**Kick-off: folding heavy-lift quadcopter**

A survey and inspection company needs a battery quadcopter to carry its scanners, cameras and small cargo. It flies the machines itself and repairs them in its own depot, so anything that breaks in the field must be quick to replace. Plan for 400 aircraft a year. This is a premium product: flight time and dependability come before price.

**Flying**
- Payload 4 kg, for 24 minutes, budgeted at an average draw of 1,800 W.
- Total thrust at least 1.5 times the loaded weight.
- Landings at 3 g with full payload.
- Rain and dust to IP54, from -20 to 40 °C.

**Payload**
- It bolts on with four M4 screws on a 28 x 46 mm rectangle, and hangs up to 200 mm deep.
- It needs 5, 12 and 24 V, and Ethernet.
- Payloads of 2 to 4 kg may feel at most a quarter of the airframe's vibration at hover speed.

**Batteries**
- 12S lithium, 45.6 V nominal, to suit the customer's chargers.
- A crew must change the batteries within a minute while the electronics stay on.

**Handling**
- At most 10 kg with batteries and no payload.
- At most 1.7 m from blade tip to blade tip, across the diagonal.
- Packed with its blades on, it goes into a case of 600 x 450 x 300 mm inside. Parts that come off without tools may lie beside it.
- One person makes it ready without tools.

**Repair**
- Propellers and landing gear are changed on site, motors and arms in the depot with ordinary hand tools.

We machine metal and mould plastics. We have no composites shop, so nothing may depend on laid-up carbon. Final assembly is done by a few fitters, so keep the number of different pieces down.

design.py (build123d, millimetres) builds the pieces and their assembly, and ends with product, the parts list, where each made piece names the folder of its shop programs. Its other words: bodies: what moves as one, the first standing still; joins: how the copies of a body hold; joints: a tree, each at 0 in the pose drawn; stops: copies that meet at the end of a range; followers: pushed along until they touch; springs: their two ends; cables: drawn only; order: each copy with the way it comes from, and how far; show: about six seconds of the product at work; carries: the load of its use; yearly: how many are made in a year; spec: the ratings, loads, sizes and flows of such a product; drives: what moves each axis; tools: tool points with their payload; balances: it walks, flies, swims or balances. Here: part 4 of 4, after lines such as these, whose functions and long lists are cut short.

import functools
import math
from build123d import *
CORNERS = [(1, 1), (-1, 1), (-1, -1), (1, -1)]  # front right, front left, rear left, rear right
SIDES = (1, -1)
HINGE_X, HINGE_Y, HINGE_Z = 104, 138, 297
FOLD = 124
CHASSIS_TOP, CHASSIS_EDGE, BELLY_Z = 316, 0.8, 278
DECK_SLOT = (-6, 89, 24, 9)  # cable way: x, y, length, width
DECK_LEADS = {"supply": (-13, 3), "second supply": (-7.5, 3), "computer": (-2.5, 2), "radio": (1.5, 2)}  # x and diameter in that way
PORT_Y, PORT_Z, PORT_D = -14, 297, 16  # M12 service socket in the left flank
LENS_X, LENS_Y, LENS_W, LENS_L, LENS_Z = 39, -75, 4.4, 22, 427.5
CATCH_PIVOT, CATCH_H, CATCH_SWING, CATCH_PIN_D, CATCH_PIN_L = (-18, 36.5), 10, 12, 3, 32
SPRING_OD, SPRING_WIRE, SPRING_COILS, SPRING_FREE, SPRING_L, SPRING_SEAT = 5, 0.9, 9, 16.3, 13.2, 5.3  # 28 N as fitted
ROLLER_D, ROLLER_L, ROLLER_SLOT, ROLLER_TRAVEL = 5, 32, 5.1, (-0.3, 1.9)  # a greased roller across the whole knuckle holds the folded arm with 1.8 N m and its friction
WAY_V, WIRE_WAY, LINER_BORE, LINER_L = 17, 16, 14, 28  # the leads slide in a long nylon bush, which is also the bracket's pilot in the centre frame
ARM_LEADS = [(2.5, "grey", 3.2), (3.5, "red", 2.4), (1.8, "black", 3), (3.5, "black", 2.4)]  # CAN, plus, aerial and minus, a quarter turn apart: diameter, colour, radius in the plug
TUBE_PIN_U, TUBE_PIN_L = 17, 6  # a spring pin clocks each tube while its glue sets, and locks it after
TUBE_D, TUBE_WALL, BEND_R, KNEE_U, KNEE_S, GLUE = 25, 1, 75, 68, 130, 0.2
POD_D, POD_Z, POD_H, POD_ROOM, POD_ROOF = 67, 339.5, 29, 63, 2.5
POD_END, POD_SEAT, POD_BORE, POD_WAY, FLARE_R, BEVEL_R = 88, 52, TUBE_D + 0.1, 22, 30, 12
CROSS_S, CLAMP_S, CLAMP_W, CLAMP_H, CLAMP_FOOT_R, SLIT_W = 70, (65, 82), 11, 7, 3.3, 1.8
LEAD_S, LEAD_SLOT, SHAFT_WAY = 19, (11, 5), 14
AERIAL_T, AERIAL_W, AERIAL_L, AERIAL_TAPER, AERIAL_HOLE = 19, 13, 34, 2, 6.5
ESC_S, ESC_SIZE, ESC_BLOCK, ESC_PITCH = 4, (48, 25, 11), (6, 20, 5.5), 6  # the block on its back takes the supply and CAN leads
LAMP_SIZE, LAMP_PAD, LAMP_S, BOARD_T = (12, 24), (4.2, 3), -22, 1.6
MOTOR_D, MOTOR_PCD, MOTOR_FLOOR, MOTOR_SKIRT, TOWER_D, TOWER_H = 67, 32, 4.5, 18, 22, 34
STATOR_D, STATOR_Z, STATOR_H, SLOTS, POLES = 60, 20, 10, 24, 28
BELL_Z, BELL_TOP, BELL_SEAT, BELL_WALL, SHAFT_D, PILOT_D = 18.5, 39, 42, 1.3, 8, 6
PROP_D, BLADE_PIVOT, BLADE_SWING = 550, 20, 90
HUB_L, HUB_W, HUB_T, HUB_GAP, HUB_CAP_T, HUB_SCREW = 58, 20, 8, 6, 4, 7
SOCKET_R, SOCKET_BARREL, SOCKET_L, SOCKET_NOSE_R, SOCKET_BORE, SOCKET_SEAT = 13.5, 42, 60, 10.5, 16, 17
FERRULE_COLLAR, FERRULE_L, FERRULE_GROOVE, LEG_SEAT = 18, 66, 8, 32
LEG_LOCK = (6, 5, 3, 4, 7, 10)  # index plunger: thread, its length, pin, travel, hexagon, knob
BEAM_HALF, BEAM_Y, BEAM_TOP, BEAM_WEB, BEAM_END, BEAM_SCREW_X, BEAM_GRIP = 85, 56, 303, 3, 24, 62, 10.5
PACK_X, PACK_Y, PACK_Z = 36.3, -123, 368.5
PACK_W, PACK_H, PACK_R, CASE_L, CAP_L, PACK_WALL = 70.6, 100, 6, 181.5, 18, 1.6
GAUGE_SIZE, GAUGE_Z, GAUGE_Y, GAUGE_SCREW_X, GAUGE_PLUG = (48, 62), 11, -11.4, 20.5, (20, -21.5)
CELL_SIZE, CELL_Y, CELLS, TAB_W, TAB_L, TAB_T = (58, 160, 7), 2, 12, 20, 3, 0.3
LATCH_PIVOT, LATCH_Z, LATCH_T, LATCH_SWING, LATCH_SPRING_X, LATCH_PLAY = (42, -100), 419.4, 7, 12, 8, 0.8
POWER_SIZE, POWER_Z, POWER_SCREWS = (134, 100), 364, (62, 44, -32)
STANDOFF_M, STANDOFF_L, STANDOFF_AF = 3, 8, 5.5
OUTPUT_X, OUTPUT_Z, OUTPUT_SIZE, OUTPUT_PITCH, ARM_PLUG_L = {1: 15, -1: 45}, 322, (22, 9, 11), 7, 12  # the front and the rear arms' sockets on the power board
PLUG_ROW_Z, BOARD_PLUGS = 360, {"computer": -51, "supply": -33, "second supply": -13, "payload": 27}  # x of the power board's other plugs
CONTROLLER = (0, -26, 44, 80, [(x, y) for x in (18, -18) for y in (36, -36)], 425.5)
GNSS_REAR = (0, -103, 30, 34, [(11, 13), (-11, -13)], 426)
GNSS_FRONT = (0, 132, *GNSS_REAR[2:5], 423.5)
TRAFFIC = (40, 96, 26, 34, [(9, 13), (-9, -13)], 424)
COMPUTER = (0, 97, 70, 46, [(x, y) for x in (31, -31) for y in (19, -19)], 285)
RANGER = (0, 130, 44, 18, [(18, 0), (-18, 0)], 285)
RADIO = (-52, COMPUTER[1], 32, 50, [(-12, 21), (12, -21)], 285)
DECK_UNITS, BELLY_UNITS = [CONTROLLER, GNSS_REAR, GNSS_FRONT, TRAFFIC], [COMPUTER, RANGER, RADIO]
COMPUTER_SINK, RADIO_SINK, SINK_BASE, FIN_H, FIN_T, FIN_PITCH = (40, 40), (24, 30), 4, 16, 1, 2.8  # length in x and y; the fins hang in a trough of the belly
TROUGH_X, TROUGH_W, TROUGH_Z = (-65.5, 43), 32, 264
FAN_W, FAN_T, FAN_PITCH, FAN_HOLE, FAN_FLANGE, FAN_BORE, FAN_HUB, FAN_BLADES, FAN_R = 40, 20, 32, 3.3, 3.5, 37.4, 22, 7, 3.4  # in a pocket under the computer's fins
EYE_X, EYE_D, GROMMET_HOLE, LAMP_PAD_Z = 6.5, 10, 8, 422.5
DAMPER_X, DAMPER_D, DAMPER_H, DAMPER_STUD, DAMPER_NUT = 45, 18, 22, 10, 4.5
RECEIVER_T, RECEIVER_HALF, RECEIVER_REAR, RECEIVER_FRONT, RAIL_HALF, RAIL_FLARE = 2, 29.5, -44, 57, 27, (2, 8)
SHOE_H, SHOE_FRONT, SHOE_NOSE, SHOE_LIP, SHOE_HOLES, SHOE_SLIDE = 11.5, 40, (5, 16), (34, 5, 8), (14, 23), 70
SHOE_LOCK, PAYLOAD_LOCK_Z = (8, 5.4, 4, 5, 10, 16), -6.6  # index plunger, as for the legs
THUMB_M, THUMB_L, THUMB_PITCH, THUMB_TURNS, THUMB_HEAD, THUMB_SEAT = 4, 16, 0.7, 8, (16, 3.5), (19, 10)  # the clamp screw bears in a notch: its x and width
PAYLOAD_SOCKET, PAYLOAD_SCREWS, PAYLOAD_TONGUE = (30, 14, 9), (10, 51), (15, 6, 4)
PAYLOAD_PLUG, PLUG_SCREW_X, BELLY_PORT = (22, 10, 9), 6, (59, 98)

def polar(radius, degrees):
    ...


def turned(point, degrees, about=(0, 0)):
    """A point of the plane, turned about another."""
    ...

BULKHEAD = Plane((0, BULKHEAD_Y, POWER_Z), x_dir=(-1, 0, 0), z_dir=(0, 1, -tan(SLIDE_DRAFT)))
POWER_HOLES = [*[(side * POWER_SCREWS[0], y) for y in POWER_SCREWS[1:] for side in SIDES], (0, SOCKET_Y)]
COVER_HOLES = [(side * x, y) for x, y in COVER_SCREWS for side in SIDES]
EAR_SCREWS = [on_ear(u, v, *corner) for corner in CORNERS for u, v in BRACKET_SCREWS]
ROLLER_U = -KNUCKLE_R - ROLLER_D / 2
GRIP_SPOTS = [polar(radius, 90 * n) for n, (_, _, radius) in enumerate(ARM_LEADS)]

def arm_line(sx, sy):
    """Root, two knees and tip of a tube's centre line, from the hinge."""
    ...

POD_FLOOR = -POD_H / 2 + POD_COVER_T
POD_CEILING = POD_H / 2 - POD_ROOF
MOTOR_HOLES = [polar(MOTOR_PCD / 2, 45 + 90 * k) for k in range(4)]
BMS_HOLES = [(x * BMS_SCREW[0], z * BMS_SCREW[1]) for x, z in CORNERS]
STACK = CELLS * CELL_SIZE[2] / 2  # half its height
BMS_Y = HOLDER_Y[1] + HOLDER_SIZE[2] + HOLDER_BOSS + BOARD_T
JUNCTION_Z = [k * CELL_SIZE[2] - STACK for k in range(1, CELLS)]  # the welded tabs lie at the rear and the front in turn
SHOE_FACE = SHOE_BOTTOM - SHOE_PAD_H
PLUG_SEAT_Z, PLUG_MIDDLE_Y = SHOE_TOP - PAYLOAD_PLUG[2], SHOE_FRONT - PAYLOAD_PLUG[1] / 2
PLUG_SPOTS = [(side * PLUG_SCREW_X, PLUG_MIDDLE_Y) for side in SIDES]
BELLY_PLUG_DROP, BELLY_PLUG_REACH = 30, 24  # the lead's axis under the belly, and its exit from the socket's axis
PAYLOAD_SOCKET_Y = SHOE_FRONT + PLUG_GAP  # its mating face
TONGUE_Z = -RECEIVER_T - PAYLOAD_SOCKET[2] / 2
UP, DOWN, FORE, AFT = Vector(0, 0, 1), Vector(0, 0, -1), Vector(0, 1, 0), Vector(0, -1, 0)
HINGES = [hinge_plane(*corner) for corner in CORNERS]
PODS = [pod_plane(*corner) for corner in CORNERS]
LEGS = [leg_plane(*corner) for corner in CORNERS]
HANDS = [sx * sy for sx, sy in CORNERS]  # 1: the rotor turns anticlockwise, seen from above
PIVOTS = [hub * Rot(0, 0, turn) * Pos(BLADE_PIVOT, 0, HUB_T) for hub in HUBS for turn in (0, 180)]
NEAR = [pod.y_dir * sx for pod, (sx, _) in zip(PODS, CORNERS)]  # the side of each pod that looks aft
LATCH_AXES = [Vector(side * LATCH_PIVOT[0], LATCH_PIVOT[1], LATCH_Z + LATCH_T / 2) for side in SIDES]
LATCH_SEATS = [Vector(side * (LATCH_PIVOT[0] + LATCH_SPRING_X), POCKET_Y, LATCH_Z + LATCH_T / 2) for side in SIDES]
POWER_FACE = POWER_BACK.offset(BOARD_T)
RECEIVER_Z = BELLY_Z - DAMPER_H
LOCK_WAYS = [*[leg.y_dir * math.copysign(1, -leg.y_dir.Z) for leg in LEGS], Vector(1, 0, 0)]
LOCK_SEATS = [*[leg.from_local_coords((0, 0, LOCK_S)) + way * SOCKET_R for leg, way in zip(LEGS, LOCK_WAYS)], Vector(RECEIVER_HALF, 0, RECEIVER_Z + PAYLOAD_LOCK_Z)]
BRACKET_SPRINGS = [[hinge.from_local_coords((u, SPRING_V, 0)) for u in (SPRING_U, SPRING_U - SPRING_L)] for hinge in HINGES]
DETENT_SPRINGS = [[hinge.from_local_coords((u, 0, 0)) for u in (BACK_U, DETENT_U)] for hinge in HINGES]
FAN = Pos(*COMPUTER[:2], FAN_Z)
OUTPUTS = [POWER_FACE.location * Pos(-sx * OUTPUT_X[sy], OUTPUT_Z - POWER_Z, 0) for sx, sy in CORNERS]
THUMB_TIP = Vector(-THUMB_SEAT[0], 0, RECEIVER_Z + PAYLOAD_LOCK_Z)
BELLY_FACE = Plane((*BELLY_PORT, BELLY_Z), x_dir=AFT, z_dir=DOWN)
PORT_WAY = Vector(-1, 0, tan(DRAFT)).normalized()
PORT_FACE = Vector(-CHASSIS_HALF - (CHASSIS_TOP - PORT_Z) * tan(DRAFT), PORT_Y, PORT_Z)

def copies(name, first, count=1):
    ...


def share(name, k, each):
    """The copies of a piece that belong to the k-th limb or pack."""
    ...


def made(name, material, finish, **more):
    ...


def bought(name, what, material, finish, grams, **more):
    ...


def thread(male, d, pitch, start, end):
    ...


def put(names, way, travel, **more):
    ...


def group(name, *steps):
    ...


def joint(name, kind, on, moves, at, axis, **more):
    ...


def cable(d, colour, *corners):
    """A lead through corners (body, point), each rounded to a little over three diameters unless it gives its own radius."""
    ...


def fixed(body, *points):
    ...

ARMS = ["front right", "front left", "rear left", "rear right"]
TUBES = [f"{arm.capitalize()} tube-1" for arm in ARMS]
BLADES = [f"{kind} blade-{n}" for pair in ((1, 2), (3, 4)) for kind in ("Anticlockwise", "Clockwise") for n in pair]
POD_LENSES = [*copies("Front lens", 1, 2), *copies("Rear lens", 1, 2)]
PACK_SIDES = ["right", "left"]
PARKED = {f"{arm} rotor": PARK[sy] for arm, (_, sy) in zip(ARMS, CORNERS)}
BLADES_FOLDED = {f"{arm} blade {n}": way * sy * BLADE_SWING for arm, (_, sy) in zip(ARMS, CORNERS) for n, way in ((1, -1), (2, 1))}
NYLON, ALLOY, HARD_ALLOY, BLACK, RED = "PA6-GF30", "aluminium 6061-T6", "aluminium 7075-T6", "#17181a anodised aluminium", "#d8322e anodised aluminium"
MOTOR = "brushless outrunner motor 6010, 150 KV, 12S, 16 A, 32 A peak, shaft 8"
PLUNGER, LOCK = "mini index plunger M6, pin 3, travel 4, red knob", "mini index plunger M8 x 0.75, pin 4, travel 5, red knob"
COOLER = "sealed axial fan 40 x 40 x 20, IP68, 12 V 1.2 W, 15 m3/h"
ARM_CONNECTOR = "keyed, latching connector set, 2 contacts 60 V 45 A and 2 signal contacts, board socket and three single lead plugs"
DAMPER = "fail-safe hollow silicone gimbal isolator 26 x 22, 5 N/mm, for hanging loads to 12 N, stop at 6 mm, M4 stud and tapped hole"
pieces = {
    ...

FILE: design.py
    **made("Payload receiver", ALLOY, BLACK), **made("Payload shoe", ALLOY, BLACK),
    **bought("Motor base", MOTOR, "aluminium 7075", BLACK, 42, threads=[thread(False, 3, 0.5, (x, y, 0), (x, y, MOTOR_FLOOR)) for x, y in MOTOR_HOLES]),
    **bought("Motor stator", MOTOR, "silicon steel", "steel", 68), **bought("Motor windings", MOTOR, "copper", "copper", 46),
    **bought("Motor bearing", MOTOR, "bearing steel", "steel", 4), **bought("Motor magnets", MOTOR, "neodymium", "nickel", 22), **bought("Motor shaft", MOTOR, "stainless steel", "steel", 15),
    **bought("Motor bell", MOTOR, "aluminium and steel", "#0e0f10 paint", 38, threads=[thread(False, 3, 0.5, (side * HUB_SCREW, 0, BELL_SEAT), (side * HUB_SCREW, 0, BELL_SEAT - 6)) for side in SIDES]),
    **bought("Speed controller", "potted brushless speed controller, 6S to 14S, 80 V peak, 60 A, CAN, bullet sockets, 5 V lamp output", "potted board in aluminium", "dark grey paint", 32),
    **bought("Aerial", "stub aerial 900 MHz and 2.4 GHz, M6 stud", "ASA", "#1b1c1e plastic", 7, threads=[thread(True, 6, 1, (0, 0, 0), (0, 0, 6))]),
    **bought("Flight controller", "flight controller with three inertial units on a carrier board, two power inputs, 5 V 3 W", "aluminium and FR4", "orange paint", 62),
    **bought("Satellite receiver", "RTK satellite receiver with patch aerial, CAN, 5 V 1 W", "ceramic and FR4", "#c9b58a plastic", 22),
    **bought("Radio", "data and video radio module 900 MHz and 2.4 GHz with finned heat sink, 12 V 5 W", "aluminium and FR4", "dark grey paint", 52),
    **bought("Traffic receiver", "ADS-B receiver module, 5 V 0.3 W", "FR4", "blue plastic", 8),
    **bought("Mission computer", "mission computer module with finned heat sink, 12 V 10 W", "aluminium and FR4", "dark grey paint", 85),
    **bought("Fan frame", COOLER, "pbt, glass-filled", "black plastic", 16.2), **bought("Fan rotor", COOLER, "pbt, glass-filled, on a steel ring magnet", "dark grey plastic", 11.2),
    **bought("Rangefinder", "laser rangefinder module 100 m, 5 V 0.5 W", "PC and glass", "black plastic", 12),
    **bought("Cell", "lithium polymer pouch cell 7058160, 3.8 V, 8 Ah, 10 C, a tab at each end", "lithium polymer", "aluminium", 122),
    **bought("Pack manager", "12S battery management and protection board, 80 A, with 100 A fuse, precharge, hot-swap charge blocking, 13 cell taps, balancer, thermistor, CAN and blind-mate connector", "FR4 and copper", "green plastic", 48),
    **bought("Pack socket", "blind-mate battery connector, floating 1 mm, 2 blades 90 A and 2 signal contacts, board mount", "PA66 and plated copper", "black plastic", 12),
    **bought("Pack button", "sealed push switch 14 mm with an O-ring groove, board mount, 12 V 50 mA", "PC", "#d9d4d6 plastic", 2),
    **bought("Arm socket", ARM_CONNECTOR, "PA66 and plated copper", "yellow plastic", 4), **bought("Plus plug", ARM_CONNECTOR, "PA66 and plated copper", "#d8322e plastic", 1.8),
    **bought("Minus plug", ARM_CONNECTOR, "PA66 and plated copper", "black plastic", 1.8), **bought("Signal plug", ARM_CONNECTOR, "PA66 and plated copper", "yellow plastic", 1.4),
    **bought("Payload socket", "blind-mate payload socket, floating 0.5 mm, 24 contacts, 60 V 5 A, with its lead", "PA66 and plated copper", "black plastic", 8,
             threads=[thread(False, 3, 0.5, *[(side * PAYLOAD_SCREWS[0], PAYLOAD_SCREWS[1], -RECEIVER_T - z) for z in (0, 5)]) for side in SIDES]),
    **bought("Payload plug", "blind-mate payload plug, 24 contacts, 60 V 5 A", "PA66 and plated copper", "black plastic", 4,
             threads=[thread(False, 3, 0.5, (x, y, PLUG_SEAT_Z), (x, y, PLUG_SEAT_Z + 5)) for x, y in PLUG_SPOTS]),
    **bought("Belly socket", "hybrid circular connector M12, 6 power contacts 6 A and 6 data contacts, panel, front mount", "brass and PA66", "nickel", 17,
             threads=[thread(True, PORT_D, 1.5, (0, 0, 0), (0, 0, -15)), thread(True, 12, 1, (0, 0, 4), (0, 0, 10))]),
    **bought("Belly plug", "hybrid circular plug M12, angled, with coupling nut, 6 power contacts 6 A and 6 data contacts", "brass and PA66", "black plastic", 12, threads=[thread(False, 12, 1, (0, 0, 4), (0, 0, 10))]),
    **bought("Service socket", "circular connector M12 A, 8 pins, panel, front mount, with dust cap", "brass and PA66", "#2a2c2f plastic", 19, threads=[thread(True, PORT_D, 1.5, (0, 0, 0), (0, 0, -15))]),
    **bought("Service nut", "panel nut M16 x 1.5", "brass", "nickel", 2.8, threads=[thread(False, PORT_D, 1.5, (0, 0, 0), (0, 0, 3))]),
    **bought("Plunger body", PLUNGER, "stainless steel", "blackened steel", 1.5, threads=[thread(True, LEG_LOCK[0], 1, (0, 0, 0), (0, 0, -LEG_LOCK[1]))]),
    **bought("Plunger knob", PLUNGER, "stainless pin with an aluminium knob", RED, 1.6),
    **bought("Lock body", LOCK, "stainless steel", "blackened steel", 3, threads=[thread(True, SHOE_LOCK[0], 0.75, (0, 0, 0), (0, 0, -SHOE_LOCK[1]))]),
    **bought("Lock knob", LOCK, "stainless pin with an aluminium knob", RED, 5.5),
    **bought("Thumb screw", "knurled thumb screw DIN 653 M4 x 16, with a locking patch", "stainless steel", "stainless steel", 7, threads=[thread(True, THUMB_M, THUMB_PITCH, (0, 0, 0), (0, 0, -THUMB_L))]),
    **bought("Detent roller", f"hardened dowel pin 5 m6 x {ROLLER_L}, stainless, ISO 8734", "stainless steel 420", "stainless steel", 4.9),
    **bought("Detent washer", "hardened thrust washer 4 x 8 x 1", "hardened stainless steel", "stainless steel", 0.3),
    **bought("Detent spring", "die spring 8 x 4, extra heavy, coated, free length 20, 108 N/mm, 432 N at 16", "spring steel", "brown paint", 4),
    **bought("Vent patch", "self-adhesive waterproof vent membrane 12 mm, on a polyester carrier ring", "PET", "white plastic", 0.05),
    **bought("Damper stud", DAMPER, "stainless steel", "stainless steel", 4.9, threads=[thread(True, 4, 0.7, (0, 0, 0), (0, 0, DAMPER_STUD))]),
    **bought("Damper rubber", DAMPER, "silicone, 40 shore a", "black rubber", 3, flexible=True),
    **bought("Damper nut", DAMPER, "stainless steel", "stainless steel", 6.2, threads=[thread(False, 4, 0.7, (0, 0, -DAMPER_H), (0, 0, DAMPER_NUT - DAMPER_H))]),
    **bought("Frame grommet", "rubber grommet for an 8 mm hole, 8 x 5, 3 mm panel", "rubber", "black rubber", 0.5, flexible=True),
    **bought("Deck seal", "MS polymer sealant", "rubber", "grey rubber", 2),
    **bought("Catch pin", f"hardened dowel pin 3 m6 x {CATCH_PIN_L}, stainless, ISO 8734", "stainless steel 420", "stainless steel", 1.8),
    **bought("Spring pin", "slotted spring pin ISO 8752 3 x 10, heavy duty, 6.32 kN", "spring steel", "oiled spring steel", 0.33, flexible=True),
    **bought("Tube pin", "slotted spring pin ISO 8752 3 x 6, heavy duty, stainless", "stainless spring steel", "blackened steel", 0.2, flexible=True),
    **bought("Ear screw", "flanged button head screw ISO 7380-2 M3 x 6", "stainless steel", "stainless steel", 0.6, threads=[thread(True, 3, 0.5, (0, 0, 0), (0, 0, -6))]),
    **bought("Cover screw", "self-sealing socket cap screw M2.5 x 6, O-ring under the head", "stainless steel", "blackened steel", 0.45, threads=[thread(True, 2.5, 0.45, (0, 0, 0), (0, 0, -6))]),
    **bought("Flanged bush", "flanged composite bush 5 x 7 x 5, flange 11, bronze lined with PTFE, 250 MPa", "bronze and PTFE", "bronze", 1.1),
    **bought("Cable bush", "plain bush 14 x 16 x 28, nylon, round mouths", "PA66", "black plastic", 1.4),
    **bought("Wave spring", "crest-to-crest wave spring for a 12 mm bore, free height 4.3, 60 N at 2", "spring steel", "stainless steel", 0.21, flexible=True),
    **bought("Blade bolt", "low-head shoulder screw 5 x 13, M4, 12.9", "alloy steel 12.9", "blackened steel", 3.5, threads=[thread(True, 4, 0.7, (0, 0, -1), (0, 0, -6))]),
    **bought("Latch screw", "shoulder screw 4 x 10, M3, 12.9", "alloy steel 12.9", "blackened steel", 2.1, threads=[thread(True, 3, 0.5, (0, 0, -1.5), (0, 0, -7))]),
    **bought("Standoff", "hexagon standoff M3 x 8, female-female, 5.5 across flats, brass", "brass", "brass", 1.41,
             threads=[thread(False, 3, 0.5, (0, 0, z), (0, 0, STANDOFF_L / 2)) for z in (0, STANDOFF_L)]),
    **{name: {"bought": size, "finish": "stainless steel"} for name, size in {
        "Plug screw": "ISO10642 M3x6", "Mount screw": "ISO7380 M3x10", "Clamp screw": "ISO7380 M3x16", "Cross screw": "ISO7380 M3x35", "Board screw": "ISO7380 M3x5",
        "Pod screw": "ISO7380 M2.5x6", "Damper screw": "ISO7380 M4x6", "Short screw": "ISO4762 M3x6", "Hub screw": "ISO4762 M3x12", "Leg screw": "ISO4762 M4x16",
        "Lock nut": "ISO10511 M3", "Aerial nut": "ISO4035 M6", "Tapping screw": "TAPPING 2.2x6.5", "Hinge clip": "DIN6799 4",
        "Frame screw": "ISO4762 M3x10", "Trim screw": "ISO4026 M4x4", "Fan screw": "TAPPING 4.2x9.5"}.items()},
    "Cover insert": {"bought": "INSERT M2.5x4"}, "Beam insert": {"bought": "INSERT M4x6"}, "Latch ring": {"bought": "ORING 4x1"}, "Button ring": {"bought": "ORING 11.5x1.5"},
}

# Every screw and stud that ends in metal and has no lock nut is set with medium thread locker; the joins don't list it
# The deck is sealed, and its membrane gives the barometer the air of the nose. The fan's air passes the chassis under it, which has its slots underneath and drains there; what lies in it is lacquered or a sealed unit
bodies, joints, stops, springs, followers, drives, cables = {"frame": []}, [], [], [], [], [], []
joins = [[name, "Airframe-1", "press"] for name in copies("Cover insert", 1, len(COVER_HOLES)) + copies("Beam insert", 1, 4)]  # knurled and set hot
joins += [[f"Cover lens-{k}", "Top cover-1", "glue"] for k in (1, 2)] + [[f"Lamp board-{k}", "Airframe-1", "glue"] for k in (5, 6)]
joins += [[f"Pack socket-{k}", "Power board-1", "solder"] for k in (1, 2)] + [[name, "Power board-1", "solder"] for name in copies("Arm socket", 1, 4)]
joins += [[f"{lead} plug-{k}", f"Arm socket-{k}", "snap"] for lead in ("Plus", "Minus", "Signal") for k in range(1, 5)]  # each plug has its own latch
joins += [["Frame grommet-1", "Centre frame-1", "snap"], ["Vent patch-3", "Airframe-1", "glue"], ["Cover gasket-1", "Airframe-1", "glue"]]
joins += [["Deck seal-1", "Airframe-1", "glue"], ["Top mount-1", "Top cover-1", "glue"]]  # the mount and its screws are bedded in the same sealant
arm_groups, arm_steps, leg_steps, propeller_steps, pack_steps = [], [], [], [], []

for k, (arm, (sx, sy), hinge, pod, leg, near, tube) in enumerate(zip(ARMS, CORNERS, HINGES, PODS, LEGS, NEAR, TUBES), 1):
    sleeve, bracket, catch, housing, cover, hub = (f"{name}-{k}" for name in ("Arm sleeve", "Hinge bracket", "Arm catch", "Motor pod", "Pod cover", "Propeller hub"))
    stator = [f"Motor base-{k}", f"Motor stator-{k}", f"Motor windings-{k}", *share("Motor bearing", k, 2)]
    rotor = [f"Motor bell-{k}", f"Motor magnets-{k}", f"Motor shaft-{k}"]
    bushes, blades, nuts = share("Flanged bush", k, 2), BLADES[2 * k - 2:2 * k], [*share("Lock nut", k, 2), f"Lock nut-{8 + k}"]
    clamps, radio, liner, grip = [*share("Clamp screw", k, 2), f"Cross screw-{k}"], [f"Aerial-{k}", f"Aerial nut-{k}"] * (sy > 0), f"Cable bush-{k}", f"Lead grip-{k}"
    blade_bushes, dowels, fairing, roller = share("Flanged bush", 4 + k, 2), share("Spring pin", k, 2), [f"Pod fairing-{k}"] * (sy > 0), f"Detent roller-{k}"
    bodies[f"{arm} arm"] = [sleeve, *bushes, grip, tube, f"Tube pin-{k}", housing, *fairing, *clamps, *nuts, POD_LENSES[k - 1], f"Lamp board-{k}", cover, *share("Pod screw", k, 2), f"Speed controller-{k}", *radio, *stator, *share("Short screw", k, 4)]
    bodies[f"{arm} rotor"] = [*rotor, hub, f"Hub cap-{k}", *blade_bushes, *[c for name in ("Hub screw", "Trim screw", "Wave spring", "Blade bolt") for c in share(name, k, 2)]]
    bodies[f"{arm} catch"] = [catch]
    bodies[f"{arm} detent"] = [roller, f"Detent washer-{k}"]
    bodies[f"{arm} leg"] = [f"Leg ferrule-{k}", f"Leg tube-{k}", f"Foot-{k}"]
    bodies[f"{arm} leg lock"] = [f"Plunger knob-{k}"]
    joins += [[tube, sleeve, "glue"], [housing, tube, "clamp"], [POD_LENSES[k - 1], housing, "glue"], [f"Lamp board-{k}", housing, "glue"], [f"Speed controller-{k}", cover, "glue"],
              [f"Leg tube-{k}", f"Leg ferrule-{k}", "glue"], [f"Foot-{k}", f"Leg tube-{k}", "glue"], *[[bush, sleeve, "press"] for bush in bushes],
              [liner, bracket, "glue"], [grip, sleeve, "press"], *[[dowel, piece, "press"] for dowel in dowels for piece in ("Centre frame-1", f"Leg socket-{k}")],
              *[[f"Tube pin-{k}", piece, "press"] for piece in (sleeve, tube)], *[[name, housing, "glue"] for name in fairing]]
    first = {**PARKED, **BLADES_FOLDED, **({f"rear {arm.split()[1]} catch": CATCH_SWING, f"rear {arm.split()[1]} fold": FOLD} if sy > 0 else {})}  # the front arm folds outside the rear one
    joints += [
        joint(f"{arm} catch", "hinge", "frame", f"{arm} catch", hinge.from_local_coords((*CATCH_PIVOT, 0)), hinge.z_dir, range=[0, CATCH_SWING]),
        joint(f"{arm} detent", "slide", "frame", f"{arm} detent", hinge.from_local_coords((ROLLER_U, 0, 0)), hinge.x_dir, range=list(ROLLER_TRAVEL)),
        # The catch holds the open arm, and the detent the folded one
        joint(f"{arm} fold", "hinge", "frame", f"{arm} arm", hinge.origin, -hinge.z_dir, range=[0, FOLD], after={f"{arm} catch": CATCH_SWING, **first}, holds_by=[catch, sleeve]),
        joint(f"{arm} rotor", "hinge", f"{arm} arm", f"{arm} rotor", pod.offset(POD_H / 2 + STATOR_Z).origin, UP * HANDS[k - 1]),
        joint(f"{arm} leg lock", "slide", "frame", f"{arm} leg lock", LOCK_SEATS[k - 1], LOCK_WAYS[k - 1], range=[0, LEG_LOCK[3]]),
        joint(f"{arm} leg", "slide", "frame", f"{arm} leg", leg.offset(LEG_SEAT).origin, leg.z_dir, range=[0, SOCKET_L - SOCKET_SEAT], after={f"{arm} leg lock": LEG_LOCK[3]},
              comes_out=True, lifted=True, holds_by=[f"Plunger knob-{k}", f"Leg ferrule-{k}"])]
    stops += [{"joint": f"{arm} catch", "at": at, "between": [catch, piece]} for at, piece in ((0, sleeve), (CATCH_SWING, bracket))] + [{"joint": f"{arm} fold", "at": at, "between": [sleeve, bracket]} for at in (0, FOLD)]
    followers += [{"joint": f"{arm} detent", "between": [roller, sleeve], "toward": 1}]
    stops += [{"joint": f"{arm} leg", "at": 0, "between": [f"Leg ferrule-{k}", f"Leg socket-{k}"]}]
    springs += [{"copy": f"Catch spring-{k}", "from": ["frame", list(BRACKET_SPRINGS[k - 1][0])], "to": [f"{arm} catch", list(BRACKET_SPRINGS[k - 1][1])]},
                {"copy": f"Detent spring-{k}", "from": ["frame", list(DETENT_SPRINGS[k - 1][0])], "to": [f"{arm} detent", list(DETENT_SPRINGS[k - 1][1])]}]
    drives += [{"joint": f"{arm} rotor", "by": [f"Motor stator-{k}", f"Motor magnets-{k}"], "rated": 1.0, "peak": 2.0, "speed": 36000}]  # 0.064 N m an ampere, 6000 rpm
    for n, name in enumerate(blades, 1):
        bodies[f"{arm} blade {n}"] = [name]
        joints += [joint(f"{arm} blade {n}", "hinge", f"{arm} rotor", f"{arm} blade {n}", PIVOTS[2 * k + n - 3].position + UP * HUB_GAP / 2, UP, range=[-BLADE_SWING, BLADE_SWING], holds_by=[f"Wave spring-{2 * k + n - 2}", name])]
        stops += [{"joint": f"{arm} blade {n}", "at": at, "between": [name, hub]} for at in (-BLADE_SWING, BLADE_SWING)]
    arm_groups += [
        group(f"{arm} controller", {"put": [cover]}, put(f"Speed controller-{k}", UP, 20), *[put(name, way, 15) for name, way in zip(radio, (DOWN, UP))]),
        group(f"{arm} arm", {"put": [tube]}, put(sleeve, -hinge.x_dir, 40), put(f"Tube pin-{k}", -hinge.y_dir, 12), put(bushes[0], UP, 15), put(bushes[1], DOWN, 15), put(grip, -hinge.x_dir, 25), put(housing, -pod.x_dir, 45), put(clamps, near, 40), put(nuts, -near, 12),
              put(f"Lamp board-{k}", DOWN, 35), {"put": [POD_LENSES[k - 1]], "path": [list(DOWN), list(pod.x_dir * -20)]},
              *[put(name, near, 30) for name in fairing], put(stator + rotor, UP, 20), put(share("Short screw", k, 4), DOWN, 40),
              put(f"@{arm} controller", DOWN, 30), put(share("Pod screw", k, 2), DOWN, 12), put(bracket, -hinge.x_dir, 30), put(f"Hinge pin-{k}", UP, 50), put(f"Hinge clip-{k}", (sx, 0, 0), 12),
              put(roller, DOWN, 40), *[put(name, -hinge.x_dir, 30) for name in (f"Detent washer-{k}", f"Detent spring-{k}", liner, f"Catch spring-{k}")],
              {"put": [catch], "path": [list(hinge.y_dir * 3 + hinge.x_dir * 0.7), list(hinge.y_dir * 22)]}, put(f"Catch pin-{k}", DOWN, 40))]
    arm_steps += [put(f"@{arm} arm", hinge.x_dir, 20), put(share("Frame screw", k, 4), -hinge.x_dir, 15)]  # the arm comes with its leads; the screws also load the detent's spring
    leg_steps += [put(dowels, (sx, 0, 0), 15), put(f"Leg socket-{k}", (sx, 0, 0), 20), put(share("Leg screw", k, 2), (sx, 0, 0), 30),
                  group(f"{arm} leg", {"put": [f"Leg tube-{k}"]}, put(f"Leg ferrule-{k}", -leg.z_dir, 40), put(f"Foot-{k}", leg.z_dir, 30)),
                  put(f"@{arm} leg", leg.z_dir, 50), put([f"Plunger body-{k}", f"Plunger knob-{k}"], LOCK_WAYS[k - 1], 15)]
    propeller_steps += [group(f"{arm} propeller", {"put": [hub]}, *[put(names, UP, 25) for names in (blade_bushes, blades, share("Wave spring", k, 2), f"Hub cap-{k}", share("Blade bolt", k, 2))],
                              put(share("Trim screw", k, 2), DOWN, 12)),  # each propeller is trimmed on a balancer to 3 g mm
                        put(f"@{arm} propeller", UP, 15), put(share("Hub screw", k, 2), UP, 25)]

for k, (side, name) in enumerate(zip(SIDES, PACK_SIDES), 1):
    case, cap, latch, cells, holders, ends = f"Pack case-{k}", f"Pack cap-{k}", f"Pack latch-{k}", share("Cell", k, CELLS), share("Cell holder", k, 2), share("End pad", k, 4)
    pads, manager_screws, gauge_screws = share("Cell pad", k, 2), share("Tapping screw", k, 4), share("Tapping screw", 4 + k, 2)
    bodies[f"{name} pack"] = [case, cap, *[f"{piece}-{k}" for piece in ("Level lens", "Gauge board", "Pack button", "Button ring", "Pack manager", "Face seal", "Vent patch")],
                              *cells, *pads, *holders, *ends, *manager_screws, *gauge_screws]
    bodies[f"{name} latch"] = [latch, f"Latch screw-{k}"]
    joins += [[cap, case, "weld"], [f"Face seal-{k}", case, "glue"], [f"Vent patch-{k}", case, "glue"], [f"Level lens-{k}", cap, "glue"], [f"Pack button-{k}", f"Gauge board-{k}", "solder"]]
    layers = [pads[0], *cells, pads[1]]
    joins += [[a, b, "glue"] for a, b in zip(layers, layers[1:])]  # taped to each other; the cells' tabs are welded besides
    joins += [[pad, piece, "glue"] for n, pad in enumerate(ends) for piece in (holders[n // 2], cells[CELLS // 2])]
    joints += [joint(f"{name} latch", "hinge", "frame", f"{name} latch", LATCH_AXES[k - 1], UP * side, range=[0, LATCH_SWING]),
               joint(f"{name} pack", "slide", "frame", f"{name} pack", (side * PACK_X, PACK_Y + CASE_L / 2, PACK_Z), AFT, range=[0, CASE_L + CAP_L], after={f"{name} latch": LATCH_SWING}, comes_out=True, holds_by=[latch, case])]
    stops += [{"joint": f"{name} latch", "at": at, "between": [latch, "Airframe-1"]} for at in (0, LATCH_SWING)] + [{"joint": f"{name} pack", "at": 0, "between": [case, "Airframe-1"]}]
    springs += [{"copy": f"Catch spring-{4 + k}", "from": ["frame", list(LATCH_SEATS[k - 1])], "to": [f"{name} latch", list(LATCH_SEATS[k - 1] + AFT * SPRING_L)]}]
    # Cells, holders and manager are wired and tested in the open, and go into the case as one cartridge
    pack_steps += [group(f"{name} cells", {"put": [layers[0]]}, *[put(layer, UP, 10) for layer in layers[1:]], put(ends[:2], AFT, 10), put(holders[0], AFT, 10),
                         put(ends[2:], FORE, 10), put(holders[1], FORE, 10), put(f"Pack manager-{k}", FORE, 10), put(manager_screws, FORE, 15)),
                   group(f"{name} gauge", {"put": [f"Pack button-{k}"]}, put(f"Button ring-{k}", FORE, 12), put(f"Gauge board-{k}", FORE, 10)),
                   group(f"{name} cap", {"put": [cap]}, put(f"Level lens-{k}", FORE, 30), put(f"@{name} gauge", FORE, 30), put(gauge_screws, FORE, 25)),
                   group(f"{name} pack", {"put": [case]}, put(f"@{name} cells", AFT, 190), put(f"@{name} cap", AFT, 15), put([f"Face seal-{k}", f"Vent patch-{k}"], FORE, 15)),
                   put(f"@{name} pack", AFT, 230, aside={latch: [side * 3.8, -3.3, 0]}), put(f"Latch screw-{k}", UP, 25)]

bodies.update({"fan": ["Fan rotor-1"], "payload lock": ["Lock knob-1"], "payload clamp": ["Thumb screw-1"], "payload shoe": ["Payload shoe-1", "Payload plug-1", *copies("Plug screw", 1, 2)]})
TOOL_POINT = (0, 0, RECEIVER_Z + SHOE_FACE)
UNLOCKED = {"payload lock": SHOE_LOCK[3], "payload clamp": 360 * THUMB_TURNS}  # the pin locks the shoe by itself; the screw takes up its play and is the second lock
joints += [joint("fan", "hinge", "frame", "fan", FAN.position + UP * FAN_T / 2, UP),
           joint("payload lock", "slide", "frame", "payload lock", LOCK_SEATS[4], LOCK_WAYS[4], range=[0, UNLOCKED["payload lock"]]),
           joint("payload clamp", "screw", "frame", "payload clamp", THUMB_TIP, -LOCK_WAYS[4], pitch=THUMB_PITCH, range=[0, UNLOCKED["payload clamp"]]),
           joint("payload shoe", "slide", "frame", "payload shoe", (0, 0, RECEIVER_Z + PAYLOAD_LOCK_Z), AFT, range=[0, SHOE_SLIDE], after=UNLOCKED, comes_out=True, holds_by=["Lock knob-1", "Payload shoe-1"])]
stops += [{"joint": "payload shoe", "at": 0, "between": ["Payload shoe-1", "Payload receiver-1"]}, {"joint": "payload clamp", "at": 0, "between": ["Thumb screw-1", "Payload shoe-1"]}]

DECK_SCREWS, BELLY_SCREWS = (sum(len(unit[4]) for unit in units) for units in (DECK_UNITS, BELLY_UNITS))
PACK_SCREWS, POSTS = 2 * (len(BMS_HOLES) + 2), len(POWER_HOLES)
order = [
    {"put": ["Airframe-1"]}, put(copies("Cover insert", 1, len(COVER_HOLES)), UP, 10), put(copies("Beam insert", 1, 4), DOWN, 35),
    put(copies("Catch spring", 5, 2), AFT, 60), put(copies("Pack latch", 1, 2), AFT, 60), put(copies("Latch ring", 1, 2), UP, 10),
    group("power board", {"put": ["Power board-1"]}, put(copies("Pack socket", 1, 2), -BULKHEAD.z_dir, 10), put(copies("Arm socket", 1, 4), BULKHEAD.z_dir, 10),
          put(copies("Standoff", 1, POSTS), -BULKHEAD.z_dir, 10), put(copies("Board screw", 1, POSTS), BULKHEAD.z_dir, 10)),
    {"put": ["@power board"], "path": [[0, 16, 0], [0, 0, -140]]}, put(copies("Ear screw", 1 + 2 * len(EAR_SCREWS), POSTS), -BULKHEAD.z_dir, 210),  # with a 250 mm driver, through the empty bay
    put("Service socket-1", PORT_WAY, 25), put("Service nut-1", -PORT_WAY, 16),
    *arm_groups, group("chassis", {"put": ["Centre frame-1"]}, put("Frame grommet-1", (1, 0, 0), 10), *arm_steps),
    put("@chassis", DOWN, 45), put(copies("Leg screw", 9, 4), DOWN, 25), put(copies("Ear screw", 1, len(EAR_SCREWS)), UP, 15), put([name for lead in ("Plus", "Minus", "Signal") for name in copies(f"{lead} plug", 1, 4)], BULKHEAD.z_dir, 15),
    group("belly", {"put": ["Belly cover-1"]}, put(["Fan frame-1", "Fan rotor-1"], UP, 45), put(copies("Fan screw", 1, 4), DOWN, 15),
          put(["Mission computer-1", "Rangefinder-1", "Radio-1"], UP, 25), put(copies("Tapping screw", 1 + PACK_SCREWS + DECK_SCREWS, BELLY_SCREWS), UP, 20),
          put("Belly socket-1", DOWN, 20), put("Service nut-2", UP, 20)),
    put("@belly", DOWN, 25), put(copies("Ear screw", 13, 12), DOWN, 15),  # its leads are plugged in while it hangs a hand's width under the chassis
    *[put([f"Damper {part}-{k}" for part in ("stud", "rubber", "nut")], DOWN, 15) for k in range(1, 5)],
    group("payload mount", {"put": ["Payload receiver-1"]}, put("Payload socket-1", DOWN, 15), put(copies("Short screw", 17, 2), UP, 12), put(["Lock body-1", "Lock knob-1"], LOCK_WAYS[4], 15)),
    put("@payload mount", DOWN, 15), put(copies("Damper screw", 1, 4), DOWN, 15), put("Belly plug-1", DOWN, 15),
    group("shoe", {"put": ["Payload shoe-1"]}, put("Payload plug-1", UP, 15), put(copies("Plug screw", 1, 2), DOWN, 12)),
    put("@shoe", AFT, 95, aside={"Lock knob-1": [SHOE_LOCK[3], 0, 0]}), put("Thumb screw-1", -LOCK_WAYS[4], 15),
    put(["Flight controller-1", *copies("Satellite receiver", 1, 2), "Traffic receiver-1", "Vent patch-3", *copies("Lamp board", 5, 2)], UP, 25), put(copies("Tapping screw", 1 + PACK_SCREWS, DECK_SCREWS), UP, 30),
    {"put": ["Deck seal-1"], "in_place": "poured"}, *pack_steps, group("cover", {"put": ["Top cover-1"]}, put([*copies("Cover lens", 1, 2), "Top mount-1"], UP, 30), put(copies("Mount screw", 1, 4), UP, 20), put(copies("Lock nut", 13, 4), DOWN, 25)),
    put("Cover gasket-1", UP, 30), put("@cover", UP, 30), put(copies("Cover screw", 1, len(COVER_HOLES)), UP, 25), *leg_steps, *propeller_steps]

#   45.6 V (52.2 full): two packs in parallel, each of twelve cells in series, switched at 80 A and fused by its manager, through the pack sockets to the power board;
#   19 A in hover, 33 A loaded, 75 A at full thrust, 128 A with every motor at its peak. Two 5 kW suppressors hold a braking surge of 40 A under 74 V; the converters work to 75 V, and the capacitors bear 100 V.
#   Hot swap: a manager's charge switch is an ideal diode while its pack is over 0.5 V below the other, so that no pack charges its mate; the fuller pack takes the braking current.
#   Aircraft: 5 V 3 A twice, for the flight controller's two inputs, and 12 V 2 A. Payload: 5 V 3 A, 12 V 3 A, 24 V 2 A and the packs' voltage at 2 A.
#   Each of the seven has its own fuse, and each of the six its own short-proof converter: aircraft and payload share no rail and no bus.
# Loads
#   Each motor (16 A rated, 32 A peak, no brake or encoder): its 60 A speed controller in the pod, by three phase wires; the controller by a red and a black 12 AWG wire and a CAN lead, from its arm socket and a 40 A fuse.
#   Pod lamps (5 V 60 mA): the speed controller's lamp output. Deck lamps (5 V 60 mA): the flight controller's. Aerials: the radio, by a coaxial lead each.
#   Flight controller: one lead with 5 V, the motors' CAN and the packs' voltage, and one with the second 5 V and the packs' own CAN. Satellite and traffic receivers: 5 V and data from the flight controller.
#   Mission computer: 12 V from the power board. Radio (12 V), fan (12 V 0.1 A, on whenever the computer is), rangefinder (5 V) and service socket: from the computer.
#   Payload socket: through the belly socket, its four rails from the power board, and Ethernet and a CAN of its own from the computer.
#   Each pack's gauge and button: 3.3 V and data from its manager, which also has a balance lead to each of the eleven junctions and a thermistor.
# Stop: each pack's button opens its manager's switches, and the two together cut all drives; the radio's kill switch disarms the speed controllers. With the link lost, the aircraft flies home and lands.
# Folding draws 37 mm of each arm's leads from their loop in the body, along the cable bush; the lead grip pulls and pushes them, and nothing beyond it moves.
# A pod's cover hangs 45 mm under its place with every lead plugged in: the arm's leads lie in slack turns in the tube, the phases in a loop, and the lamp's pair in a pigtail.
LANE_Z, DECK_LANE_Z, BEND_Y, FRONT_LANE_Y, LOOP_Z, RISE_U, COAX_TURN = 306.5, 431.5, 110, 128, 352, -50, (30, 142, 370)
REAR_LOOP = [(8, -104), (8, -128), (33, -128), (33, -88), (58, -88)]
SLACK_FROM, SLACK_PITCH, SLACK_R, SLACK_BEND, SLACK_CORNERS = 26, 43, 9.5, 11, 16
PHASE_Z, PHASE_LOOP, PIGTAIL_CORNERS = 5.6, (-9, -22, 15), 12  # the loop's far end, its side, and the sockets
ESC_TOP, PLUG_Y = POD_FLOOR + ESC_SIZE[2], CONTROLLER[1] + 38


def on_board(x, z):
    return POWER_FACE.from_local_coords((-x, z - POWER_Z, 0))


def through_arm(k, n):
    """The n-th lead from the grip to the end of its slack turns."""
    hinge, (across, up) = HINGES[k], GRIP_SPOTS[n]
    line = Wire(FilletPolyline(*[hinge.origin + p for p in arm_line(*CORNERS[k])], radius=BEND_R).edges())
    corners = [(hinge.from_local_coords((TUBE_PIN_U + 4, WAY_V + across, 0)) + UP * up,)]
    for step in range(SLACK_CORNERS):
        at, (x, y) = (SLACK_FROM + step * SLACK_PITCH / 4) / line.length, polar(SLACK_R, 90 * (n + step))
        side = hinge.z_dir.cross(line % at).normalized()
        corners += [(line @ at + side * x + (line % at).cross(side) * (y * HANDS[k]), SLACK_BEND)]
    return [(f"{ARMS[k]} arm", *corner) for corner in corners]


def in_pod(k, *points, radius=()):
    """Corners (s, t, z), with t toward the aerial."""
    return [(f"{ARMS[k]} arm", PODS[k].from_local_coords((s, CORNERS[k][0] * t, z)), *radius) for s, t, z in points]


for k, ((sx, sy), hinge) in enumerate(zip(CORNERS, HINGES)):
    lines = [hinge.from_local_coords((0, WAY_V + across, 0)) + UP * up for across, up in GRIP_SPOTS]
    rises = [line + hinge.x_dir * (RISE_U + up) for line, (_, up) in zip(lines, GRIP_SPOTS)]
    if sy > 0:
        jack, (x, y, z), (d, colour, _) = Vector(RADIO[0] + 8 + 2 * sx, RADIO[1] + 21, RADIO[5] + BOARD_T + 5), COAX_TURN, ARM_LEADS[2]
        way = [jack, (jack.X, jack.Y, LANE_Z), *[(2 * sx - x, y, level) for level in (OUTPUT_Z + 10, z)], *[(x, y, z)] * (sx > 0), (rises[2].X, rises[2].Y, z), rises[2]]
        end = in_pod(k, (CROSS_S, 0, 6), (40, 2, 6), (22, 9, 5), (0, AERIAL_T, 5), (0, AERIAL_T, 6 - POD_H / 2))
        cables += [cable(d, colour, *fixed("frame", *way), *through_arm(k, 2), *end)]
    for n, pole in ((1, 1), (3, -1), (0, 0)):
        (d, colour, _), across, line, rise = ARM_LEADS[n], GRIP_SPOTS[n][0], lines[n], rises[n]
        start = (OUTPUTS[k] * Pos(pole * OUTPUT_PITCH, 0, OUTPUT_SIZE[2] + ARM_PLUG_L)).position
        if sy > 0:
            y, top = BEND_Y + 2 - 2 * pole, LOOP_Z + 5 * pole
            way = [(start.X, y, start.Z), (start.X, y, top), (rise.X, rise.Y, top), rise]
        else:
            loop = [(sx * (x - across * (x == REAR_LOOP[-1][0])), y, HINGE_Z + 4 * pole) for x, y in REAR_LOOP]
            way = [(start.X, BEND_Y, start.Z), *[(start.X - sx * 20, y, LANE_Z) for y in (BEND_Y, -BEAM_Y - 18)], *loop, line + hinge.x_dir * ((loop[-1][0] - line.X) / hinge.x_dir.X)]
        t, z = -sy * pole * ESC_PITCH, ESC_TOP + ESC_BLOCK[2] / 2
        cables += [cable(d, colour, *fixed("frame", start, *way), *through_arm(k, n), *in_pod(k, (CROSS_S + 2, t, -5), (POD_SEAT + 8, t, -5), (40, t, z), (ESC_S, t, z)))]
    far, side, socket = PHASE_LOOP
    for colour, t in (("red", -3), ("black", 0), ("yellow", 3)):
        z = POD_FLOOR + ESC_SIZE[2] / 2
        loop = [(LEAD_S, t, POD_H / 2 + STATOR_Z - 4), (LEAD_S, t, PHASE_Z), (far - t, t, PHASE_Z), (far - t, side - t, PHASE_Z), (socket + t, side - t, z), (socket + t, -ESC_SIZE[1] / 2, z)]
        cables += [cable(2, colour, *in_pod(k, *loop, radius=[6]))]
    for colour, side in (("red", -sx), ("black", sx)):
        s, t, top, bottom = LAMP_S + LAMP_PAD[0], side * LAMP_PAD[1], POD_CEILING - BOARD_T - 0.5, ESC_TOP + 0.5
        turns = [(*turned((s + t * 1.03, t * 1.03), -90 * n, (s, 0)), top + (bottom - top) * (n + 0.5) / PIGTAIL_CORNERS) for n in range(PIGTAIL_CORNERS)]
        cables += [cable(1, colour, *in_pod(k, (s, t, top), *turns, (s, t, bottom), radius=[3]))]

for side, name in zip(SIDES, PACK_SIDES):
    front, back = CELL_Y + CELL_SIZE[1], BMS_Y - BOARD_T
    ends = [(4.5, "red", -7, front + 2, STACK - 1), (4.5, "black", -7, front + 2, 1 - STACK), (1, "blue", 14, front - 12, STACK + 0.5)]  # plus and minus in 10 AWG, thermistor
    ends += [(0.8, "white", 0, front + TAB_L, z) for z in JUNCTION_Z[1::2]]  # front balance leads
    leads = [(d, colour, [(x, y, z), (x, back, z)]) for d, colour, x, y, z in ends]
    leads += [(0.8, "white", [(1 - TAB_W / 2, CELL_Y - 1.5, z), (n - 17, CELL_Y - 1.5, z), (n - 17, CELL_Y - 1.5, STACK + 1), (n - 17, back, STACK + 1)]) for n, z in enumerate(JUNCTION_Z[::2])]  # rear balance leads
    leads += [(1.6, colour, [(GAUGE_PLUG[0] + x, GAUGE_Y + 2.6, GAUGE_PLUG[1] + GAUGE_Z), *[(15.6 + x, y, -STACK - 1.3) for y in (GAUGE_Y + 4, back)]])
              for colour, x in (("red", 1), ("grey", -1))]  # the gauge's supply pair and data pair
    cables += [cable(d, colour, *fixed(f"{name} pack", *[Vector(p) + Vector(side * PACK_X, PACK_Y, PACK_Z) for p in points])) for d, colour, points in leads]
    for colour, n in (("red", 1), ("black", -1)):
        pad, x = Vector(side * (LENS_X - LAMP_PAD[0]), LENS_Y - side * n * LAMP_PAD[1], LAMP_PAD_Z + BOARD_T + 0.5), side * 10 - n * 2
        cables += [cable(1, colour, *fixed("frame", pad, (side * 26, pad.Y, pad.Z), (x, pad.Y, DECK_LANE_Z), (x, CONTROLLER[1] - 38, DECK_LANE_Z)))]

# Every lead to the belly cover has a loop of 60 to 100 mm
SLOT_Y, JACK_Y, FRONT_JACK_Y, JACK_Z, LOW_PLUG_Z = DECK_SLOT[1], COMPUTER[1] - 18, COMPUTER[1] + 20, COMPUTER[5] + BOARD_T + 8, TRAFFIC[5] + BOARD_T + 2.5
RADIO_JACK, PORT_END = Vector(RADIO[0] - 3, RADIO[1] - 21, RADIO[5] + BOARD_T + 5), Vector(*BELLY_PORT, BELLY_Z + 15)
(DATA_X, DATA_D), (LINK_X, LINK_D), (FEED_X, PAYLOAD_X) = DECK_LEADS["computer"], DECK_LEADS["radio"], (BOARD_PLUGS[name] for name in ("computer", "payload"))


def to_controller(x, z):
    """Up through the deck's cable way, from the height z."""
    return [(x, SLOT_Y, z), (x, SLOT_Y, DECK_LANE_Z), (x, PLUG_Y, DECK_LANE_Z)]


def from_computer(x, z):
    """From its front row of sockets up to the height z, ahead of the arms' leads."""
    return [(x, FRONT_JACK_Y, JACK_Z), (x, FRONT_JACK_Y, LANE_Z), (x, FRONT_LANE_Y, OUTPUT_Z), (x, FRONT_LANE_Y, z)]


cables += [cable(d, colour, *fixed("frame", *points)) for d, colour, points in [
    *[(DECK_LEADS[name][1], "red", [on_board(BOARD_PLUGS[name], PLUG_ROW_Z), *[(BOARD_PLUGS[name], SLOT_Y, z) for z in (PLUG_ROW_Z, rise - 18)], *to_controller(DECK_LEADS[name][0], rise)])
      for name, rise in (("supply", 408), ("second supply", 394))],  # power board to flight controller
    (2, "grey", [(44, TRAFFIC[1] - 16, LOW_PLUG_Z), (44, 60, LOW_PLUG_Z), (12, 30, DECK_LANE_Z), (12, PLUG_Y, DECK_LANE_Z)]),  # traffic receiver
    (2, "grey", [(6, GNSS_FRONT[1] - 16, LOW_PLUG_Z), (6, 105, LOW_PLUG_Z), (6, 70, DECK_LANE_Z), (6, PLUG_Y, DECK_LANE_Z)]),  # front satellite receiver
    (2, "grey", [(-3, GNSS_REAR[1] + 16, DECK_LANE_Z - 1), (-3, CONTROLLER[1] - 38, DECK_LANE_Z - 1)]),  # rear satellite receiver
    (DATA_D, "blue", [*from_computer(DATA_X, 402), *[(DATA_X, BEND_Y, z) for z in (402, LOOP_Z + 6)], *to_controller(DATA_X, LOOP_Z + 6)]),  # computer to flight controller
    (LINK_D, "grey", [RADIO_JACK + (-6, 0, 0), *[(RADIO_JACK.X - 6, y, z) for y, z in ((RADIO_JACK.Y, LANE_Z), (104, LANE_Z), (104, 408))], (LINK_X, 104, 408), (LINK_X, 104, LOOP_Z + 6),
                      *to_controller(LINK_X, LOOP_Z + 6)]),  # radio to flight controller
    (2.5, "blue", [RADIO_JACK + (8, 0, -1.4), (-27, JACK_Y, JACK_Z - 3)]),  # computer to radio
    *[(1.2, colour, [(x, COMPUTER[1] + side * FIN_PITCH, z) for x, z in ((FAN_W / 2 - 1, TROUGH_Z + 0.6), (39, TROUGH_Z + 0.6), (39, JACK_Z - 5), (28, JACK_Z - 5))])
      for colour, side in (("red", 1), ("black", -1))],  # fan
    (3, "red", [on_board(FEED_X, PLUG_ROW_Z), (FEED_X, 94, PLUG_ROW_Z), (FEED_X, 94, 392), *from_computer(-18, 392)[::-1]]),  # power board to computer
    *[(2, colour, [(x, RANGER[1] - 8, JACK_Z - 3), (x, FRONT_JACK_Y + 2.5, JACK_Z - 3)]) for colour, x in (("red", 2), ("grey", -2))],  # rangefinder: supply pair and data pair
    (3.5, "blue", [PORT_FACE - PORT_WAY * 15, *[(x, y, PORT_Z) for x, y in ((-36, PORT_Y), (-36, -44), (-8, -44), (-8, 10))], (-8, 40, LANE_Z + 1), (-8, JACK_Y, LANE_Z + 1), (-8, JACK_Y, JACK_Z)]),  # service socket
    (4.5, "red", [PORT_END + (3, -2, 0), *[(x, BELLY_PORT[1] - 2, z) for x, z in ((BELLY_PORT[0] + 3, 395), (PAYLOAD_X, 395), (PAYLOAD_X, PLUG_ROW_Z))], on_board(PAYLOAD_X, PLUG_ROW_Z)]),  # payload's rails
    (3.5, "blue", [PORT_END + (0, 4, 0), (BELLY_PORT[0], BELLY_PORT[1] + 4, 375), *from_computer(18, 375)[::-1]]),  # payload's data
    (6, "black", [(PAYLOAD_SOCKET[0] / 2, PAYLOAD_SOCKET_Y + PAYLOAD_SOCKET[1] / 2, RECEIVER_Z + TONGUE_Z), (BELLY_PORT[0] + 2, PAYLOAD_SOCKET_Y + PAYLOAD_SOCKET[1] / 2, BELLY_Z - BELLY_PLUG_DROP - 4),
                  BELLY_FACE.from_local_coords((BELLY_PLUG_REACH, 0, BELLY_PLUG_DROP))])]]  # payload socket to belly plug, in a bow that leaves the isolators free

product = {
    "name": "Heavy-lift folding quadcopter", "yearly": 400, "pieces": pieces, "bodies": bodies, "joins": joins, "joints": joints, "stops": stops, "springs": springs, "followers": followers,
    "drives": drives, "tools": [{"on": "Payload shoe-1", "at": list(TOOL_POINT), "payload_kg": 4}], "balances": True, "cables": cables, "order": order,
    "carries": [{"on": ["Payload shoe-1"], "newtons": 40}],
    "spec": {"grams": 8150, "size": [None, None, 470], "volts": 45.6, "watts": 1800, "run_hours": 0.4,
             "loads": [{"on": "Motor pod-1", "newtons": 55, "way": list(UP)}, {"on": "Foot-1", "newtons": 90, "way": list(UP)}]},  # full thrust, and a landing at 3 g
    "show": [{"light": True, "seconds": 0.3}, {"move": {name: 2160 for name in PARKED}, "seconds": 2.8, "steady": True},
             {"move": {name: 2160 + angle for name, angle in PARKED.items()}, "seconds": 0.4}, {"move": {**BLADES_FOLDED, **{f"{arm} catch": CATCH_SWING for arm in ARMS}}, "seconds": 0.8},
             {"move": {f"{arm} fold": FOLD for arm in ARMS[2:]}, "seconds": 1}, {"move": {f"{arm} fold": FOLD for arm in ARMS[:2]}, "seconds": 1}],
}
